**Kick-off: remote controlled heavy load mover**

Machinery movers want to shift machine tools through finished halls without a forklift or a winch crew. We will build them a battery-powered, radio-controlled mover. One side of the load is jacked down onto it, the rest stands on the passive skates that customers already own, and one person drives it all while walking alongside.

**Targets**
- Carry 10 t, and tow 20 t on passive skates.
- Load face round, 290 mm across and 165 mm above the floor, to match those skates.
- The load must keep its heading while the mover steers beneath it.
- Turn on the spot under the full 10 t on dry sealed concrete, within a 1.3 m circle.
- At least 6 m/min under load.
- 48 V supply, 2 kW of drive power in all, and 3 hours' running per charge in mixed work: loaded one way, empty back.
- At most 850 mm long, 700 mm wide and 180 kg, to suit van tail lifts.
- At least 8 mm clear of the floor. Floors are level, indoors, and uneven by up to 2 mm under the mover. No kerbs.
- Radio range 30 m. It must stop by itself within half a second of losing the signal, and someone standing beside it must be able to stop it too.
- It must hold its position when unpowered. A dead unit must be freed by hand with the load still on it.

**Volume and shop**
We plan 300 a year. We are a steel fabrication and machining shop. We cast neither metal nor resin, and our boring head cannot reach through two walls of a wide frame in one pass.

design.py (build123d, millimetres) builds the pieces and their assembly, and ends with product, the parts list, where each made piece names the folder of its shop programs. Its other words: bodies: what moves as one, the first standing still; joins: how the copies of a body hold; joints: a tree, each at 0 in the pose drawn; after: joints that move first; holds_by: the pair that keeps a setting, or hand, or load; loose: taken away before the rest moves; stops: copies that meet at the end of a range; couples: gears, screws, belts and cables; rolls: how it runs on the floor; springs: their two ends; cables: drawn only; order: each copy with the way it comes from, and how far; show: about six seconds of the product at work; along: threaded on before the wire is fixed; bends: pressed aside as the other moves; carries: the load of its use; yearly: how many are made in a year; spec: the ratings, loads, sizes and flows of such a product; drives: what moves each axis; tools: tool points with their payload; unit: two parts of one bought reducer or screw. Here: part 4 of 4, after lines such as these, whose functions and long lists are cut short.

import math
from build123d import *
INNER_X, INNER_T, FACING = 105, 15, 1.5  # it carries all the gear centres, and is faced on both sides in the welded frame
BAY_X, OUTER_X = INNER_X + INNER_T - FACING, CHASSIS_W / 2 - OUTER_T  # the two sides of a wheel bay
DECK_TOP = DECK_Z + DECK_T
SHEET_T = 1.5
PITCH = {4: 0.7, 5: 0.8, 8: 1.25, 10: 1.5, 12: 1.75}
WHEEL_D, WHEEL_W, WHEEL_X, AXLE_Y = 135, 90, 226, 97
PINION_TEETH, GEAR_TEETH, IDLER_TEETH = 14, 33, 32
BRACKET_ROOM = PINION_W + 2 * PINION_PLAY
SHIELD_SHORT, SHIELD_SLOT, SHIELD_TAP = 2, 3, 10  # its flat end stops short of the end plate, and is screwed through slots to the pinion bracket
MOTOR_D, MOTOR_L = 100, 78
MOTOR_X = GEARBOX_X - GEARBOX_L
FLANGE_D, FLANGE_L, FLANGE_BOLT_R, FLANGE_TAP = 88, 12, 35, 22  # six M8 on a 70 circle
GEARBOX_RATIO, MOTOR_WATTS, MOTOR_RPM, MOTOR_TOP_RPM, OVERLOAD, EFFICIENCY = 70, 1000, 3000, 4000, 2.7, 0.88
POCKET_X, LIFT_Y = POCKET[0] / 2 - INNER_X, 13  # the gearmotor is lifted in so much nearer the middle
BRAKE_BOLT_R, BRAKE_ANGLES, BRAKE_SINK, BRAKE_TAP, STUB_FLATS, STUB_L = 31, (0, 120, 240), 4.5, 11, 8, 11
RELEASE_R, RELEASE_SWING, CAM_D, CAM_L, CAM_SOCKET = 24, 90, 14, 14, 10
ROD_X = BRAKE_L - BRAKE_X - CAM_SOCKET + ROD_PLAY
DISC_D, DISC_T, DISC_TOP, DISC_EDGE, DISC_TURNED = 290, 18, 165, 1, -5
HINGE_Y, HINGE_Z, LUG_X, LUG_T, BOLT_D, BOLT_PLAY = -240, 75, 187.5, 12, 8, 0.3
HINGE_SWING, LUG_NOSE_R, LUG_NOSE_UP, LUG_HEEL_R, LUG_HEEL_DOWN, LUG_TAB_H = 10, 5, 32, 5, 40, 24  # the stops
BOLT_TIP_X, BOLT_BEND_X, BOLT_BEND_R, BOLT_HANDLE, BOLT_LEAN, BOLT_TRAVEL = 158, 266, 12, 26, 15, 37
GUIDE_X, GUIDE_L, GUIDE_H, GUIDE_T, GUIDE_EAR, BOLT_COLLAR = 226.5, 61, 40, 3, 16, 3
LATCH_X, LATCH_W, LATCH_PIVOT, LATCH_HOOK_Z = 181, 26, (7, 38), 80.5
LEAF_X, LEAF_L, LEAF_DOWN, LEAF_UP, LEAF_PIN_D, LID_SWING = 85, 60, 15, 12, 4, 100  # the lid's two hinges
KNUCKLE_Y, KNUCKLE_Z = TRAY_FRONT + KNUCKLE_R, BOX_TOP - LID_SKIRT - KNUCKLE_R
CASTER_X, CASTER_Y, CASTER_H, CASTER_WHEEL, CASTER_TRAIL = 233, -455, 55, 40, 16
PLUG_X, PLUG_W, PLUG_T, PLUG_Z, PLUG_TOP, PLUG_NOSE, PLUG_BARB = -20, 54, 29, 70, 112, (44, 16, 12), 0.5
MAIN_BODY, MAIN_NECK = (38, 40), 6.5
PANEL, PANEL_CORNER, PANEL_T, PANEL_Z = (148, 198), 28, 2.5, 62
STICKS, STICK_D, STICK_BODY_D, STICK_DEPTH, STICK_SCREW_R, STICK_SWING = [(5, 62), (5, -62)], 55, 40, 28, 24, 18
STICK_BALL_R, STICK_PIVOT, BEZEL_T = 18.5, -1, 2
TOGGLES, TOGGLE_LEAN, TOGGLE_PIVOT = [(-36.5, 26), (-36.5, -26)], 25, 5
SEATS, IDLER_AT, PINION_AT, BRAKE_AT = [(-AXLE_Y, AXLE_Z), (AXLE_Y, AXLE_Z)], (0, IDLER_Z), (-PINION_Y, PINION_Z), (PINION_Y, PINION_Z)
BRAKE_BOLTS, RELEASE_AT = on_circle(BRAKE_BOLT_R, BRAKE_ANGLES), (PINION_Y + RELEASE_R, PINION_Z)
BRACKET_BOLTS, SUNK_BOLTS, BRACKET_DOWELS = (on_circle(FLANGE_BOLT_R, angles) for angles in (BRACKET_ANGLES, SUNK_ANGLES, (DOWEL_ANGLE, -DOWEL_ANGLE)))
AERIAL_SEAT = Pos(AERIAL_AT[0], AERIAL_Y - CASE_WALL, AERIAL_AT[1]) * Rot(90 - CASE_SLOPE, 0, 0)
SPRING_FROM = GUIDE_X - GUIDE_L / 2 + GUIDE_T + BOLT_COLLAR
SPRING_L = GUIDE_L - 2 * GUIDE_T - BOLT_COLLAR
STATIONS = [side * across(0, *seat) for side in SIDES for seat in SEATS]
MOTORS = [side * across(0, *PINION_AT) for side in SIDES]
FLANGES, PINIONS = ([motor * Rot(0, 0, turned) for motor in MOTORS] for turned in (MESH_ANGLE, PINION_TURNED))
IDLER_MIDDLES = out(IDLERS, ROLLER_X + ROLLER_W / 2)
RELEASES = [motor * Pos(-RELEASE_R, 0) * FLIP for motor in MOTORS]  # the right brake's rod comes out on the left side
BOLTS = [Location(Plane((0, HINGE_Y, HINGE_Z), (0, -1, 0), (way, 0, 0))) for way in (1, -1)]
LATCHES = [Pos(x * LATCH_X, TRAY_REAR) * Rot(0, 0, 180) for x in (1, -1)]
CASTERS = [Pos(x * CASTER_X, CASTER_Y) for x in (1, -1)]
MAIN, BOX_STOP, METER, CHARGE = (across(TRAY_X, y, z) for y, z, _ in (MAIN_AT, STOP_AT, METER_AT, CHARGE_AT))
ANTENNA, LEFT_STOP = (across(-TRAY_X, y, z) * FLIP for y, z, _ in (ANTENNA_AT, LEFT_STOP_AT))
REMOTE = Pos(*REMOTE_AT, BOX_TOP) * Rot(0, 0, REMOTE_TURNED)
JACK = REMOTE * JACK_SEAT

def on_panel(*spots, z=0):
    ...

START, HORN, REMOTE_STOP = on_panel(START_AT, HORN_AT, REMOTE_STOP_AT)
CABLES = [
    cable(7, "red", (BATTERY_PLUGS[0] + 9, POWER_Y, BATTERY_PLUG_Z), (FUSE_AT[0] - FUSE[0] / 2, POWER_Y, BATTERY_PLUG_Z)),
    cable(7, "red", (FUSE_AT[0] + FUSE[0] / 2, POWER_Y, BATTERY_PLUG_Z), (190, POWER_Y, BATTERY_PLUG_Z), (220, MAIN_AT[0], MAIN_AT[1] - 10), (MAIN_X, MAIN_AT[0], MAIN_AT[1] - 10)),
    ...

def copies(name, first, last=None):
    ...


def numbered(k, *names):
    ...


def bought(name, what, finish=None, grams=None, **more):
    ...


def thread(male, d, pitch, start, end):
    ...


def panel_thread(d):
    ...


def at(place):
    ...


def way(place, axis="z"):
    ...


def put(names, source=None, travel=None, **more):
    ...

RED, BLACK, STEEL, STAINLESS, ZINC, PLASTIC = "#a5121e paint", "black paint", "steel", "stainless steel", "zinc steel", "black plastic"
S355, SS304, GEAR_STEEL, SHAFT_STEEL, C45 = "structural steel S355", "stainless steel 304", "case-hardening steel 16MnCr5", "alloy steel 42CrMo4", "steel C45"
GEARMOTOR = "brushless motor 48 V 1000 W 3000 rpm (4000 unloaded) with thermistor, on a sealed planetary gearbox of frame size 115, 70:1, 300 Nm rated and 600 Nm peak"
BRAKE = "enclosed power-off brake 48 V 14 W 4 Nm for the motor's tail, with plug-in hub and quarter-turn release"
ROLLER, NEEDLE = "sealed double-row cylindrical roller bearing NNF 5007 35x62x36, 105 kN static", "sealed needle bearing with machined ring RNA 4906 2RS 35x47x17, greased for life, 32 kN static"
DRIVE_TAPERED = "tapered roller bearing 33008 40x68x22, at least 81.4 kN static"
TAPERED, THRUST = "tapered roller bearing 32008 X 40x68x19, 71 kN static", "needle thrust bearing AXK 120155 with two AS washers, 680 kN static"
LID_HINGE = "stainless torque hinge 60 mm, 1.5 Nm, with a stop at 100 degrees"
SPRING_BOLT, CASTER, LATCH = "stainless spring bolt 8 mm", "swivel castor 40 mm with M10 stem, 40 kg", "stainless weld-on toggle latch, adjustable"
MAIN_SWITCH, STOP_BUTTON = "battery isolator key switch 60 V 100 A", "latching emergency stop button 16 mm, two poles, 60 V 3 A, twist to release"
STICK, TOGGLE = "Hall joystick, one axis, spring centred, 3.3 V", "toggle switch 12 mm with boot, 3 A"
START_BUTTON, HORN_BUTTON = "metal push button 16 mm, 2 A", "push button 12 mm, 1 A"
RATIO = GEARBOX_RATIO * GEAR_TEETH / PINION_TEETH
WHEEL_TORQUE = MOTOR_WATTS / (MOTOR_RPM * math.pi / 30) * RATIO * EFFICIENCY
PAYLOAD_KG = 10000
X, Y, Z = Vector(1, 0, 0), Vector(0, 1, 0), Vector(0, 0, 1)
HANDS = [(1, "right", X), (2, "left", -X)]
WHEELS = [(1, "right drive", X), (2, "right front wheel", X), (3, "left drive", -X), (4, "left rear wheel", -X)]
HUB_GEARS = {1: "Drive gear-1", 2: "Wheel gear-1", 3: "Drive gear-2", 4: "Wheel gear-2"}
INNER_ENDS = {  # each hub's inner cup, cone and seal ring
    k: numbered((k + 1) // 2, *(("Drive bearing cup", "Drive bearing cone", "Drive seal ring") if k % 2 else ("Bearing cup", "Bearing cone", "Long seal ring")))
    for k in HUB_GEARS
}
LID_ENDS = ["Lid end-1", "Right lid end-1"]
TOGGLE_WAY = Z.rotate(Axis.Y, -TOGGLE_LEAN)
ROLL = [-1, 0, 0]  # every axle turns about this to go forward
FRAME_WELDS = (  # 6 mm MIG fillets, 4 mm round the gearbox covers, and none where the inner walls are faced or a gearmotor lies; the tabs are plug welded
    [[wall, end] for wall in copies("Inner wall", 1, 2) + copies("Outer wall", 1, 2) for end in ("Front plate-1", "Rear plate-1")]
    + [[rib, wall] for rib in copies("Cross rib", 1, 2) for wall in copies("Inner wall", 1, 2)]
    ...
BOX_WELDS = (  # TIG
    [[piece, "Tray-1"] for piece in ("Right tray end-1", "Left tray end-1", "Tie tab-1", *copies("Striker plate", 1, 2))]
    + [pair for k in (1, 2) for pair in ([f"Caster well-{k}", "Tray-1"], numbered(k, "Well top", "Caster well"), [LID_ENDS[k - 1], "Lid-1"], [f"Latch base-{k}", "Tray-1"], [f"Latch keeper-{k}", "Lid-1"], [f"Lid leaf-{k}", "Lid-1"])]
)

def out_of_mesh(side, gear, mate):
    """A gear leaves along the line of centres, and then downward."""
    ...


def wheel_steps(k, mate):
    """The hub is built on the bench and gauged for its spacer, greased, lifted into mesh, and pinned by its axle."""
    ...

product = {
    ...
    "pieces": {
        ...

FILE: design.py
        **bought("Flush screw", "ISO10642 M8x30 with locking patch"),
        **bought("Dowel", "ISO2338 8x20"),
        **bought("End screw", "ISO4762 M12x30 with locking patch"),
        **bought("Brake screw", "ISO4762 M4x30 with locking patch"),
        **bought("Rod clip", "DIN6799 7"),
        **bought("Strap screw", "ISO7380 M5x6 with locking patch", STAINLESS),
        **bought("Strap washer", "ISO7089 M5", STAINLESS),
        **bought("Box screw", "ISO7380 M5x8 with locking patch", STAINLESS),
        **bought("Clinch nut", "CLINCH M5", STAINLESS, material="hardened stainless steel 17-4PH"),  # the hard grade for stainless sheet
        **bought("Board screw", "ISO7045 M3x6"),
        **bought("Stick screw", "ISO7045 M2.5x8 with locking patch", "blackened steel"),
        **bought("Stick nut", "ISO4032 M2.5"),
        **bought("Case screw", "TAPPING 2.9x9.5", "blackened steel"),
        **bought("Stud", "STUD M5x12"),  # self-clinching, like the standoffs, in the hard grade for stainless sheet
        **bought("Stud nut", "ISO7040 M5"),
        **bought("Caster nut", "ISO7040 M10"),
        **bought("Standoff", "STANDOFF M3x10"),
        **bought("Bearing cup", TAPERED, STEEL, 90),
        **bought("Bearing cone", TAPERED, STEEL, 185),
        **bought("Drive bearing cup", DRIVE_TAPERED, STEEL, 110),
        **bought("Drive bearing cone", DRIVE_TAPERED, STEEL, 210),
        **bought("Shaft seal", "radial shaft seal DIN 3760 AS 50x68x7", "black rubber", 18, material="rubber NBR"),
        **bought("Idler inner ring", ROLLER, STEEL, 120),
        **bought("Idler outer ring", ROLLER, STEEL, 340),
        **bought("Needle bearing", NEEDLE, STEEL, 70),
        **bought("Thrust cage", THRUST, STEEL, 185),
        **bought("Thrust washer", THRUST, STEEL, 60),
        **bought("Dust ring", "ORING 160x3"),
        **bought("Slide ring", "steel-backed PTFE thrust washer 250 x 280 x 2", "dark grey paint", 180),
        **bought("Snap ring", "snap ring WRE 62x1.5", "blackened steel", 5, material="spring steel", flexible=True),
        **bought("King circlip", "circlip DIN 471 30x1.5", "blackened steel", 3, material="spring steel", flexible=True),
        **bought("Gear case", GEARMOTOR, "blackened steel", 6000, threads=[thread(False, 8, PITCH[8], (x, y, 0), (x, y, -FLANGE_TAP)) for x, y in BRACKET_BOLTS + SUNK_BOLTS]),
        **bought("Output shaft", GEARMOTOR, STEEL, 2000),
        **bought("Motor stator", GEARMOTOR, BLACK, 2000, threads=[thread(False, 4, PITCH[4], (x, y, -MOTOR_L), (x, y, BRAKE_TAP - MOTOR_L)) for x, y in BRAKE_BOLTS]),
        **bought("Motor rotor", GEARMOTOR, STEEL, 1000),
        **bought("Motor brake", BRAKE, ZINC, 700),
        **bought("Brake disc", BRAKE, STEEL, 85),
        **bought("Release cam", BRAKE, STEEL, 15),
        **bought("Grease plug", "rubber blanking plug for a 14 hole", "black rubber", 1, material="rubber NBR"),
        **bought("Rib grommet", "rubber grommet 25 x 32 x 10", "black rubber", 5, material="rubber NBR"),
        **bought("Box grommet", "conduit grommet for a 33 hole, whose lip grips a corrugation", "black rubber", 3, material="rubber EPDM"),
        **bought("Harness socket", "sealed surface socket, 6 poles 70 A and 16 signal poles, with leads", PLASTIC, 110, material="PA6"),
        **bought("Harness plug", "keyed latching plug, 6 poles 70 A and 16 signal poles, with side entry for 25 mm conduit", PLASTIC, 90, material="PA6"),
        **bought("Vent filter", "self-adhesive open-cell filter mat, 3 mm", "black rubber", 1, material="foam"),
        **bought("Cable tie", "cable tie 4.8 x 160", PLASTIC, 1, material="PA6", flexible=True),
        **bought("Conduit", "corrugated nylon conduit hose 25 mm", "grey plastic", 15, material="PA6", flexible=True),
        **bought("Caster stem", CASTER, ZINC, 45, threads=[thread(True, 10, PITCH[10], (0, 0, CASTER_H), (0, 0, CASTER_H + 17))]),
        **bought("Caster fork", CASTER, ZINC, 60),
        **bought("Caster wheel", CASTER, "#d8431f plastic", 30),
        **bought("Bolt guide", SPRING_BOLT, STAINLESS, 70, material=SS304),
        **bought("Hinge bolt", SPRING_BOLT, STAINLESS, 62, material=SS304),
        **bought("Bolt spring", SPRING_BOLT, STAINLESS, 2),
        **bought("Latch base", LATCH, STAINLESS, 12, material=SS304),
        **bought("Latch lever", LATCH, STAINLESS, 18, material=SS304),
        **bought("Latch keeper", "stainless weld-on latch keeper", STAINLESS, 3, material=SS304),
        **bought("Fixed leaf", LID_HINGE, STAINLESS, 20, material=SS304),
        **bought("Lid leaf", LID_HINGE, STAINLESS, 12, material=SS304),
        **bought("Battery", "lithium battery pack 13S 48 V 60 Ah, 100 A, with protection board, thermistor and keyed plugs", "#1f4fa0 plastic", 14500),
        **bought("Battery pad", "self-adhesive EPDM pad 25 x 190 x 2", "black rubber", 10, material="rubber EPDM"),
        **bought("Rear buffer", "self-adhesive solid EPDM pad 80 x 48 x 8, 70 Shore A", "black rubber", 35, material="rubber EPDM"),
        **bought("Strap pad", "self-adhesive EPDM foam pad, 6 mm thick when free", "black rubber", 1, material="foam"),
        **bought("Motor driver", "two-channel brushless motor driver 48 V 80 A with current limit and thermal cut-out", "black anodised aluminium", 550),
        **bought("Contactor", "DC contactor 100 A with precharge resistor, coil 48 V 5 W", PLASTIC, 190),
        **bought("Fuse", "fuse holder with bolt-down fuse 100 A 58 V", PLASTIC, 60),
        **bought("Control fuse", "fuse holder with blade fuse 3 A 58 V", PLASTIC, 12),
        **bought("Charge fuse", "fuse holder with blade fuse 15 A 58 V", PLASTIC, 12),
        **bought("Main switch", MAIN_SWITCH, PLASTIC, 90, threads=[thread(True, 22, 1, (0, 0, MAIN_NECK), (0, 0, -SHEET_T))]),
        **bought("Main knob", MAIN_SWITCH, "red plastic", 10),
        **bought("Charge meter", "lit battery charge meter 22 mm, 48 V 0.5 W", PLASTIC, 20, threads=panel_thread(22)),
        **bought("Charge socket", "keyed charging socket 22 mm, 60 V 15 A", "nickel", 30, threads=panel_thread(22)),
        **bought("Socket cap", "push-in rubber dust cap 16 mm", "black rubber", 2, material="rubber EPDM"),
        **bought("Antenna", "puck antenna 433 MHz with M12 stud", PLASTIC, 25, threads=panel_thread(12)),
        **bought("Remote antenna", "self-adhesive flat antenna 433 MHz with coaxial lead and U.FL plug", PLASTIC, 2),
        **bought("Panel gasket", "self-adhesive EPDM foam tape 3 x 1.5", "black rubber", 1, material="foam"),
        **bought("Stop switch", STOP_BUTTON, PLASTIC, 15, threads=panel_thread(16)),
        **bought("Stop mushroom", STOP_BUTTON, "#d01f2b plastic", 6),
        **{name: bought(name, f"panel nut M{d}x1", "nickel", grams, threads=[thread(False, d, 1, (0, 0, 0), (0, 0, 3))])[name] for name, d, grams in (("Large panel nut", 22, 6), ("Panel nut", 16, 4), ("Small panel nut", 12, 3))},
        **bought("Remote cell", "lithium cell 3.7 V 2600 mAh with protection board and PTC thermistor", "#1f4fa0 plastic", 47),
        **bought("Cell holder", "clip holder for one protected 18650, with leads", PLASTIC, 8, material="PP"),
        **bought("Jack nut", "ISO4035 M8x1"),
        **bought("Charge jack", "JACK 5.5x2.1"),
        **bought("Stick base", STICK, "#2a2a2d plastic", 40),
        **bought("Stick lever", STICK, "black rubber", 15),
        **bought("Toggle switch", TOGGLE, PLASTIC, 15, threads=[thread(True, 12, 1, (0, 0, 6), (0, 0, -PANEL_T))]),
        **bought("Toggle lever", TOGGLE, PLASTIC, 3),
        **bought("Start switch", START_BUTTON, STAINLESS, 14, threads=panel_thread(16)),
        **bought("Start button", START_BUTTON, STAINLESS, 3),
        **bought("Horn switch", HORN_BUTTON, PLASTIC, 5, threads=panel_thread(12)),
        **bought("Horn button", HORN_BUTTON, "#2a44c8 plastic", 1),
        **bought("Lamp", "snap-in panel LED 6 mm, 3 V 10 mA", "chrome", 2),
    },
    "bodies": {
        "chassis": ["Deck-1"],
        **{name: numbered(k, "Wheel core", "Tread", "Shaft seal") + [HUB_GEARS[k], INNER_ENDS[k][0], f"Bearing cup-{k + 2}", f"Shaft seal-{k + 4}"] for k, name, _ in WHEELS},
        **{f"{hand} idler": numbered(k, "Idler gear", "Idler outer ring", "Snap ring") + [f"Snap ring-{k + 2}"] for k, hand, _ in HANDS},
        **{f"{hand} pinion": numbered(k, "Pinion", "Output shaft") for k, hand, _ in HANDS},
        **{f"{hand} rotor": numbered(k, "Motor rotor", "Brake disc") for k, hand, _ in HANDS},
        **{f"{hand} release": numbered(k, "Release cam", "Release rod", "Rod clip") for k, hand, _ in HANDS},
        "turntable": ["Turntable-1", "King pin-1", "King circlip-1", "Thrust washer-1"],
        "box": [
            *numbered(1, "Tray", "Right tray end", "Left tray end", "Box grommet", "Battery", "Motor driver", "Contactor", "Fuse", "Control fuse", "Charge fuse", "Control board", "Tie tab", "Cable tie"),
            *numbered(1, "Main switch", "Charge meter", "Charge socket", "Socket cap", "Antenna", "Stop switch", "Panel nut", "Small panel nut", "Vent filter"), "Stop switch-3", "Panel nut-4",
            *[copy for name in ("Caster well", "Well top", "Caster stem", "Caster nut", "Striker plate", "Bolt guide", "Bolt spring", "Battery strap", "Battery pad", "Latch base", "Fixed leaf") for copy in copies(name, 1, 2)],
            *copies("Guide screw", 1, 8), *copies("Guide nut", 1, 8), *copies("Stud", 1, 14), *copies("Stud nut", 1, 14), *copies("Strap pad", 1, 4),
            *copies("Standoff", 1, 4), *copies("Board screw", 1, 4), *copies("Large panel nut", 1, 3), *copies("Clinch nut", 1, 6), *copies("Box screw", 1, 4),
            *copies("Strap screw", 1, 2), *copies("Strap washer", 1, 2), *copies("Rear buffer", 1, 3),
        ],
        **{f"{hand} {body}": [f"{piece}-{k}"] for k, hand, _ in HANDS for body, piece in (("bolt", "Hinge bolt"), ("caster", "Caster fork"), ("caster wheel", "Caster wheel"), ("latch", "Latch lever"))},
        "main switch": ["Main knob-1"],
        "box stop": ["Stop mushroom-1"],
        "left box stop": ["Stop mushroom-3"],
        "lid": ["Lid-1", *LID_ENDS, *copies("Latch keeper", 1, 2), *copies("Lid leaf", 1, 2)],
        "remote": [
            *numbered(1, "Remote case", "Remote panel", "Panel gasket", "Remote board", "Remote antenna", "Remote cell", "Cell holder", "Charge jack", "Jack nut", "Start switch", "Horn switch"), "Stop switch-2",
            *copies("Case screw", 1, 12), *copies("Stick base", 1, 2), *copies("Stick screw", 1, 8), *copies("Stick nut", 1, 8), *copies("Toggle switch", 1, 2),
            *copies("Lamp", 1, 2), *copies("Panel nut", 2, 3), *copies("Small panel nut", 2, 4),
        ],
        "steering stick": ["Stick lever-1"],
        "travel stick": ["Stick lever-2"],
        "speed toggle": ["Toggle lever-1"],
        "cruise toggle": ["Toggle lever-2"],
        "start button": ["Start button-1"],
        "horn button": ["Horn button-1"],
        "remote stop": ["Stop mushroom-2"],
    },
    "joins": [
        *[[*pair, "weld"] for pair in FRAME_WELDS + BOX_WELDS],
        *[[gear, f"Wheel core-{k}", "press"] for k, gear in HUB_GEARS.items()],
        *[
            [piece, seat, "press"] for k, gear in HUB_GEARS.items()
            for piece, seat in ((INNER_ENDS[k][0], gear), (f"Shaft seal-{k}", gear), (f"Bearing cup-{k + 2}", f"Wheel core-{k}"), (f"Shaft seal-{k + 4}", f"Wheel core-{k}"))
        ],
        *[[f"Needle bearing-{k + outer}", f"{seat}-{k}", "press"] for outer, seat in ((0, "Inner wall"), (2, "Pinion bracket")) for k in (1, 2)],
        *[[pin, f"Pinion bracket-{k}", "press"] for k in (1, 2) for pin in copies("Dowel", 2 * k - 1, 2 * k)],
        *[[f"Tread-{k}", f"Wheel core-{k}", "overmould"] for k in range(1, 5)],
        *[[f"Idler outer ring-{k}", f"Idler gear-{k}", "press"] for k in (1, 2)],
        ["Pivot bush-1", "Pivot boss-1", "press"],
        ["King pin-1", "Turntable-1", "press"],
        ["Conduit-1", "Harness plug-1", "snap"],
        ["Harness plug-1", "Harness socket-1", "snap"],
        *[[nut, "Tray-1", "press"] for nut in copies("Clinch nut", 1, 4)],
        *[[f"Clinch nut-{k + 4}", f"Battery strap-{k}", "press"] for k in (1, 2)],
        ["Socket cap-1", "Charge socket-1", "press"],
        ["Vent filter-1", "Left tray end-1", "glue"],
        ["Remote antenna-1", "Remote case-1", "glue"],
        ["Panel gasket-1", "Remote panel-1", "glue"],
        ["Cable tie-1", "Tie tab-1", "tie"],
        *[[stud, "Tray-1", "press"] for stud in copies("Stud", 1, 14)],
        *[[standoff, "Left tray end-1", "press"] for standoff in copies("Standoff", 1, 4)],
        *[[rubber, "Tray-1", "glue"] for rubber in copies("Battery pad", 1, 2) + copies("Rear buffer", 1, 3)],
        *[[foam, f"Battery strap-{k}", "glue"] for k in (1, 2) for foam in copies("Strap pad", 2 * k - 1, 2 * k)],
        ["Remote cell-1", "Cell holder-1", "snap"],
        *[[lamp, "Remote panel-1", "snap"] for lamp in copies("Lamp", 1, 2)],
    ],
    "joints": [
        *[{"name": name, "type": "hinge", "on": "chassis", "moves": name, "at": at(STATIONS[k - 1] * Pos(0, 0, WHEEL_X)), "axis": ROLL} for k, name, _ in WHEELS],
        *[
            {"name": f"{hand} {body}", "type": "hinge", "on": "chassis", "moves": f"{hand} {body}", "at": at(places[k - 1] * Pos(0, 0, x)), "axis": ROLL}
            for k, hand, _ in HANDS for body, places, x in (("idler", IDLER_MIDDLES, 0), ("pinion", PINIONS, BAY_X + BRACKET_ROOM / 2), ("rotor", MOTORS, MOTOR_X - MOTOR_L / 2))
        ],
        *[
            {"name": f"{hand} release", "type": "hinge", "on": "chassis", "moves": f"{hand} release", "at": at(RELEASES[k - 1] * Pos(0, 0, ROD_X)), "axis": list(side), "range": [0, RELEASE_SWING], "holds_by": numbered(k, "Motor brake", "Release cam")}
            for k, hand, side in HANDS
        ],
        {"name": "turntable", "type": "hinge", "on": "chassis", "moves": "turntable", "at": [0, 0, DECK_TOP], "axis": [0, 0, 1]},
        {"name": "box hinge", "type": "hinge", "on": "chassis", "moves": "box", "at": [0, HINGE_Y, HINGE_Z], "axis": ROLL, "range": [-HINGE_SWING, HINGE_SWING], "holds_by": "load"},  # the floor under the castors sets it
        *[joint for k, hand, side in HANDS for joint in (
            {"name": f"{hand} bolt", "type": "slide", "on": "box", "moves": f"{hand} bolt", "at": at(BOLTS[k - 1] * Pos(0, 0, GUIDE_X)), "axis": list(side), "range": [0, BOLT_TRAVEL]},  # it also turns, as far as its handle has room
            {"name": f"{hand} caster", "type": "hinge", "on": "box", "moves": f"{hand} caster", "at": at(CASTERS[k - 1] * Pos(0, 0, 50)), "axis": [0, 0, 1]},
            {"name": f"{hand} caster wheel", "type": "hinge", "on": f"{hand} caster", "moves": f"{hand} caster wheel", "at": at(CASTERS[k - 1] * Pos(0, -CASTER_TRAIL, CASTER_WHEEL / 2)), "axis": ROLL},
            {"name": f"{hand} latch", "type": "hinge", "on": "box", "moves": f"{hand} latch", "at": at(LATCHES[k - 1] * Pos(0, *LATCH_PIVOT)), "axis": [1, 0, 0], "range": [0, 60], "holds_by": numbered(k, "Latch base", "Latch lever")},
        )],
        {"name": "main switch", "type": "hinge", "on": "box", "moves": "main switch", "at": at(MAIN), "axis": [1, 0, 0], "range": [0, 90], "holds_by": ["Main switch-1", "Main knob-1"]},
        {"name": "box stop", "type": "slide", "on": "box", "moves": "box stop", "at": at(BOX_STOP), "axis": [-1, 0, 0], "range": [0, 4], "holds_by": numbered(1, "Stop switch", "Stop mushroom")},
        {"name": "left box stop", "type": "slide", "on": "box", "moves": "left box stop", "at": at(LEFT_STOP), "axis": [1, 0, 0], "range": [0, 4], "holds_by": numbered(3, "Stop switch", "Stop mushroom")},
        {"name": "lid", "type": "hinge", "on": "box", "moves": "lid", "at": [0, KNUCKLE_Y, KNUCKLE_Z], "axis": [-1, 0, 0], "range": [0, LID_SWING], "holds_by": numbered(1, "Fixed leaf", "Lid leaf"), "after": {"right latch": 60, "left latch": 60}},
        {"name": "remote", "type": "slide", "on": "box", "moves": "remote", "at": at(REMOTE), "axis": [0, 0, 1], "range": [0, 300], "loose": True},

        *[
            {"name": name, "type": "hinge", "on": "remote", "moves": name, "at": at(place), "axis": way(REMOTE, axis), "range": [-STICK_SWING, STICK_SWING], "holds_by": numbered(k, "Stick base", "Stick lever")}
            for k, name, place, axis in zip((1, 2), ("steering stick", "travel stick"), on_panel(*STICKS, z=STICK_PIVOT), "yx")
        ],
        *[
            {"name": name, "type": "hinge", "on": "remote", "moves": name, "at": at(place), "axis": way(REMOTE, "y"), "range": [0, 2 * TOGGLE_LEAN], "holds_by": numbered(k, "Toggle switch", "Toggle lever")}
            for k, name, place in zip((1, 2), ("speed toggle", "cruise toggle"), on_panel(*TOGGLES, z=TOGGLE_PIVOT))
        ],
        *[
            {"name": name, "type": "slide", "on": "remote", "moves": name, "at": at(place), "axis": [0, 0, -1], "range": [0, travel], "holds_by": pair}
            for name, place, travel, pair in (
                ("start button", START, 2, ["Start switch-1", "Start button-1"]),
                ("horn button", HORN, 2, ["Horn switch-1", "Horn button-1"]),
                ("remote stop", REMOTE_STOP, 4, numbered(2, "Stop switch", "Stop mushroom")),
            )
        ],
    ],
    "stops": [{"joint": "box hinge", "at": swing, "between": ["Hinge lug-1", "Striker plate-1"]} for swing in (-HINGE_SWING, HINGE_SWING)],
    "couples": [
        couple for k, hand, _ in HANDS for couple in (
            {"follows": f"{hand} pinion", "drive": f"{hand} drive", "ratio": -GEAR_TEETH / PINION_TEETH, "between": [f"Pinion-{k}", f"Drive gear-{k}"]},
            {"follows": f"{hand} rotor", "drive": f"{hand} pinion", "ratio": GEARBOX_RATIO, "between": numbered(k, "Motor rotor", "Output shaft"), "unit": True},
            {"follows": f"{hand} idler", "drive": f"{hand} drive", "ratio": -GEAR_TEETH / IDLER_TEETH, "between": [f"Idler gear-{k}", f"Drive gear-{k}"]},
            {"follows": WHEELS[2 * k - 1][1], "drive": f"{hand} idler", "ratio": -IDLER_TEETH / GEAR_TEETH, "between": [f"Wheel gear-{k}", f"Idler gear-{k}"]},
        )
    ],
    "drives": [
        {"joint": f"{hand} drive", "by": numbered(k, "Motor stator", "Motor rotor"), "rated": round(WHEEL_TORQUE), "peak": round(OVERLOAD * WHEEL_TORQUE), "speed": round(6 * MOTOR_TOP_RPM / RATIO), "brake": True}
        for k, hand, _ in HANDS
    ],
    "tools": [{"on": "Turntable-1", "at": [0, 0, DISC_TOP], "payload_kg": PAYLOAD_KG}],
    "carries": [{"on": ["Turntable-1"], "newtons": 9.81 * PAYLOAD_KG}],
    "rolls": {"along": [0, 1, 0], "wheels": [[name, f"Tread-{k}"] for k, name, _ in WHEELS] + [[f"{hand} caster wheel", f"Caster wheel-{k}"] for k, hand, _ in HANDS]},
    "springs": [
        {"copy": f"Bolt spring-{k}", "from": [f"{hand} bolt", at(BOLTS[k - 1] * Pos(0, 0, SPRING_FROM))], "to": ["box", at(BOLTS[k - 1] * Pos(0, 0, SPRING_FROM + SPRING_L))]}
        for k, hand, _ in HANDS
    ],
    "bends": [["Conduit-1", "Box grommet-1"]],
    "cables": CABLES,
    "order": [
        # The box is welded and fitted out.
        put(["Tray-1"]),
        put(copies("Caster well", 1, 2), Z, 110),
        put(copies("Well top", 1, 2), Z, 80),
        put(["Right tray end-1"], X, 10),
        put(["Left tray end-1"], -X, 10),
        put(copies("Striker plate", 1, 2), Y, 10),
        put(["Tie tab-1"], Z, 45),
        *[put(numbered(k, "Latch base", "Latch lever"), -Y, 10) for k in (1, 2)],
        put(copies("Stud", 1, 14), -Z, 15),
        put(copies("Standoff", 1, 4), -X, 15),
        put(copies("Clinch nut", 1, 4), -Y, 10),
        put(["Box grommet-1"], Y, 10),
        put(["Vent filter-1"], path=[[2, 0, 0], [0, 30, 0], [0, 0, 110]]),
        *[put(numbered(k, "Caster stem", "Caster fork", "Caster wheel"), -Z, 60) for k in (1, 2)],
        put(copies("Caster nut", 1, 2), Z, 75),
        *[put(numbered(k, "Bolt guide", "Hinge bolt", "Bolt spring"), Y, 15) for k in (1, 2)],
        put(copies("Guide screw", 1, 8), Y, 25),
        put(copies("Guide nut", 1, 8), -Y, 15),
        put(["Motor driver-1", "Contactor-1", "Fuse-1", "Control fuse-1", "Charge fuse-1"], Z, 110),
        put(copies("Stud nut", 1, 12), Z, 15),
        put(["Control board-1"], X, 15),
        put(copies("Board screw", 1, 4), path=[[25, 0, 0], [0, 0, 60]]),
        put(["Main switch-1", "Main knob-1"], -X, 30),
        put(["Large panel nut-1"], X, 25),
        put(numbered(1, "Stop switch", "Stop mushroom"), X, 40),
        put(["Charge meter-1", "Charge socket-1"], X, 40),
        put(["Antenna-1"], -X, 20),
        put(numbered(3, "Stop switch", "Stop mushroom"), -X, 40),
        put(copies("Large panel nut", 2, 3) + ["Panel nut-1"], -X, 48),
        put(["Small panel nut-1"], X, 18),
        put(["Panel nut-4"], X, 48),
        put(["Socket cap-1"], X, 15),
        {"group": "harness", "steps": [put(["Harness plug-1"]), put(["Conduit-1"], -X, 15)]},
        put(["@harness"], Y, 15),
        put(["Cable tie-1"], in_place="tied"),
        put(copies("Battery pad", 1, 2), Z, 120),
        put(copies("Rear buffer", 1, 3), path=[[0, 10, 0], [0, 0, 115]]),
        put(["Battery-1"], Z, 120),
        *[step for k in (1, 2) for step in (
            {"group": f"strap {k}", "steps": [put([f"Battery strap-{k}"]), put([f"Clinch nut-{k + 4}"], Y, 10), put(copies("Strap pad", 2 * k - 1, 2 * k), -Z, 110)]},
            put([f"@strap {k}"], Z, 120),
        )],
        put(copies("Stud nut", 13, 14), Z, 120),
        put(copies("Strap washer", 1, 2), -Y, 10),
        put(copies("Strap screw", 1, 2), -Y, 15),
        {"group": "lid", "steps": [
            put(["Lid-1"]),
            put(["Lid end-1"], -X, 20),
            put(["Right lid end-1"], X, 20),
            put(copies("Latch keeper", 1, 2), -Y, 10),
            *[put(numbered(k, "Fixed leaf", "Lid leaf"), Y, 10) for k in (1, 2)],
        ]},
        put(["@lid"], Z, 70, aside={lever: [0, -6, 0] for lever in copies("Latch lever", 1, 2)}),
        put(copies("Box screw", 1, 4), Y, 10),
        # The chassis is built beside it.
        {"group": "chassis", "steps": [
            # The frame is welded without its outer walls and stress relieved; then its inner walls are faced, drilled and bored.
            put(["Front plate-1"]),
            put(copies("Inner wall", 1, 2), -Y, 15),
            put(["Rear plate-1"], -Y, 15),
            put(copies("Cross rib", 1, 2), Z, 130),
            put(copies("Hinge lug", 1, 2), -Y, 15),
            {"group": "deck", "steps": [put(["Deck-1"]), put(["Pivot boss-1"], -Z, 15)]},
            put(["@deck"], Z, 30),
            put(["Gearbox cover-1"], -Y, 15),
            put(["Gearbox cover-2"], Y, 15),
            # The outer walls are welded on, far from any seat, and bored in line with the inner ones; then the frame is painted.
            *[put([f"Outer wall-{k}"], side, 15) for k, _, side in HANDS],
            put(["Pivot bush-1"], Z, 35),
            put(["Rib grommet-1"], -Y, 15),
            put(["Rib grommet-2"], Y, 15),
            put(["Harness socket-1"], -Y, 15),
            put(copies("Guard screw", 9, 10), -Y, 15),
            # Drives
            *[step for k, hand, side in HANDS for step in (
                put(numbered(k, "Gear case", "Output shaft", "Motor stator", "Motor rotor"), path=[list(side * -(FACING + 1)), [0, side.X * LIFT_Y, 0], [0, 0, -125]]),
                put([f"Needle bearing-{k}"], side, 25),
                put(copies("Flush screw", 2 * k - 1, 2 * k), side, 40),
                put(numbered(k, "Motor brake", "Brake disc", "Release cam"), path=[list(side * -32), [0, 0, -110]]),
                put(copies("Brake screw", 3 * k - 2, 3 * k), -side, 40),
                put([f"Pinion-{k}"], path=[list(side * 52), [0, 0, -110]]),
                {"group": f"{hand} bracket", "steps": [put([f"Pinion bracket-{k}"]), put([f"Needle bearing-{k + 2}"], side, 20), put(copies("Dowel", 2 * k - 1, 2 * k), -side, 15)]},
                put([f"@{hand} bracket"], path=[list(side * 72), [0, 0, -125]]),
                put(copies("Gearbox screw", 4 * k - 3, 4 * k), side, 92),
            )],
            # Guards and wheels
            *[step for k, hand, side in HANDS for step in (
                {"group": f"{hand} guard", "steps": [put([f"Gear guard-{k}"]), put(copies("Grease plug", 2 * k - 1, 2 * k), side, 10)]},
                put([f"@{hand} guard"], path=[[side.X * 5, -side.X * SHIELD_SHORT / 2, 0], [0, 0, -130]]),
                put(copies("Guard screw", 4 * k - 3, 4 * k - 2), Y * -side.X, 15),
                put(copies("Guard screw", 4 * k - 1, 4 * k), side, 15),
                put([f"Release rod-{3 - k}"], side, 180),
                put([f"Rod clip-{3 - k}"], Z, 75),
                *wheel_steps(2 * k - 1, PINION_AT),
                {"group": f"{hand} idler", "steps": [
                    put([f"Idler gear-{k}"]),
                    put(numbered(k, "Idler inner ring", "Idler outer ring"), side, 40),
                    put([f"Snap ring-{k}"], side, 10),
                    put([f"Snap ring-{k + 2}"], -side, 10),
                ]},
                put([f"@{hand} idler"], path=out_of_mesh(side, IDLER_AT, SEATS[0])),
                put([f"Idler spacer-{k}"], -Z, 90),
                put([f"Idler pin-{k}"], side, 185),
                put([f"End washer-{k + 4}"], -side, 15),
                put([f"End screw-{k + 4}"], -side, 35),
                *wheel_steps(2 * k, IDLER_AT),
            )],
            # Turntable
            put(["Thrust cage-1", "Thrust washer-1"], Z, 10),
            put(["Dust ring-1", "Slide ring-1"], Z, 10),
            {"group": "turntable", "steps": [put(["Turntable-1"]), put(["King pin-1"], Z, 60)]},
            put(["@turntable"], Z, 45),
            put(["King circlip-1"], -Z, 110),
            # Covers
            put(["Belly guard-1"], -Z, 20),
            put(copies("Belly screw", 1, 10), -Z, 15),
            put(copies("Side cover", 1, 2), Z, 20),
            put(copies("Cover screw", 1, 8), Z, 15),
        ]},
        # With the bolts drawn back and the plug held up, chassis and box are rolled together; then the plug is pushed home.
        put(["@chassis"], Y, 45, aside={f"Hinge bolt-{k}": list(side * BOLT_TRAVEL) for k, _, side in HANDS} | {copy: [0, 0, PLUG_NOSE[2] + 2] for copy in ("Harness plug-1", "Conduit-1")}),
        # Remote
        {"group": "remote", "steps": [
            put(["Remote case-1"]),
            put(["Remote antenna-1"], path=[list(Vector(way(REMOTE * AERIAL_SEAT)) * 5), [0, 0, 100]]),
            put(["Remote board-1", "Cell holder-1"], Z, 100),
            put(copies("Case screw", 7, 12), Z, 100),
            put(["Remote cell-1"], Z, 100),
            put(["Charge jack-1"], way(JACK), 25),
            put(["Jack nut-1"], -Vector(way(JACK)), 15),
            {"group": "panel", "steps": [
                put(["Remote panel-1"]),
                *[put(numbered(k, "Stick base", "Stick lever"), Z, 35) for k in (1, 2)],
                put(copies("Stick screw", 1, 8), Z, 15),
                put(copies("Stick nut", 1, 8), -Z, 30),
                *[put(numbered(k, "Toggle switch", "Toggle lever"), path=[[0, 0, -9], list(TOGGLE_WAY * -22)]) for k in (1, 2)],
                put(copies("Small panel nut", 3, 4), path=[[0, 0, 6.5], list(TOGGLE_WAY * 20)]),
                put(["Start switch-1", "Start button-1"], Z, 35),
                put(["Horn switch-1", "Horn button-1"], Z, 35),
                put(numbered(2, "Stop switch", "Stop mushroom"), Z, 40),
                put(copies("Panel nut", 2, 3) + ["Small panel nut-2"], -Z, 40),
                put(copies("Lamp", 1, 2), Z, 20),
                put(["Panel gasket-1"], -Z, 40),
            ]},
            put(["@panel"], Z, 80),
            put(copies("Case screw", 1, 6), Z, 50),
        ]},
        put(["@remote"], Z, 20),
    ],
    "show": [
        {"move": {"travel stick": -STICK_SWING}, "seconds": 0.3},
        {"move": {"roll": 400}, "seconds": 2.4},
        {"move": {"travel stick": STICK_SWING, "steering stick": STICK_SWING}, "seconds": 0.3},
        {"move": {"roll": 150, "turntable": 90}, "seconds": 1.7},
        {"move": {"travel stick": 0, "steering stick": 0, "box hinge": HINGE_SWING}, "seconds": 0.7},
        {"move": {"box hinge": 0}, "seconds": 0.6},
    ],
    "spec": {
        "size": [619, 742, None],
        "grams": 138000,
        "volts": 48,
        "watts": 2 * MOTOR_WATTS,
        "run_hours": 3,
    },
}
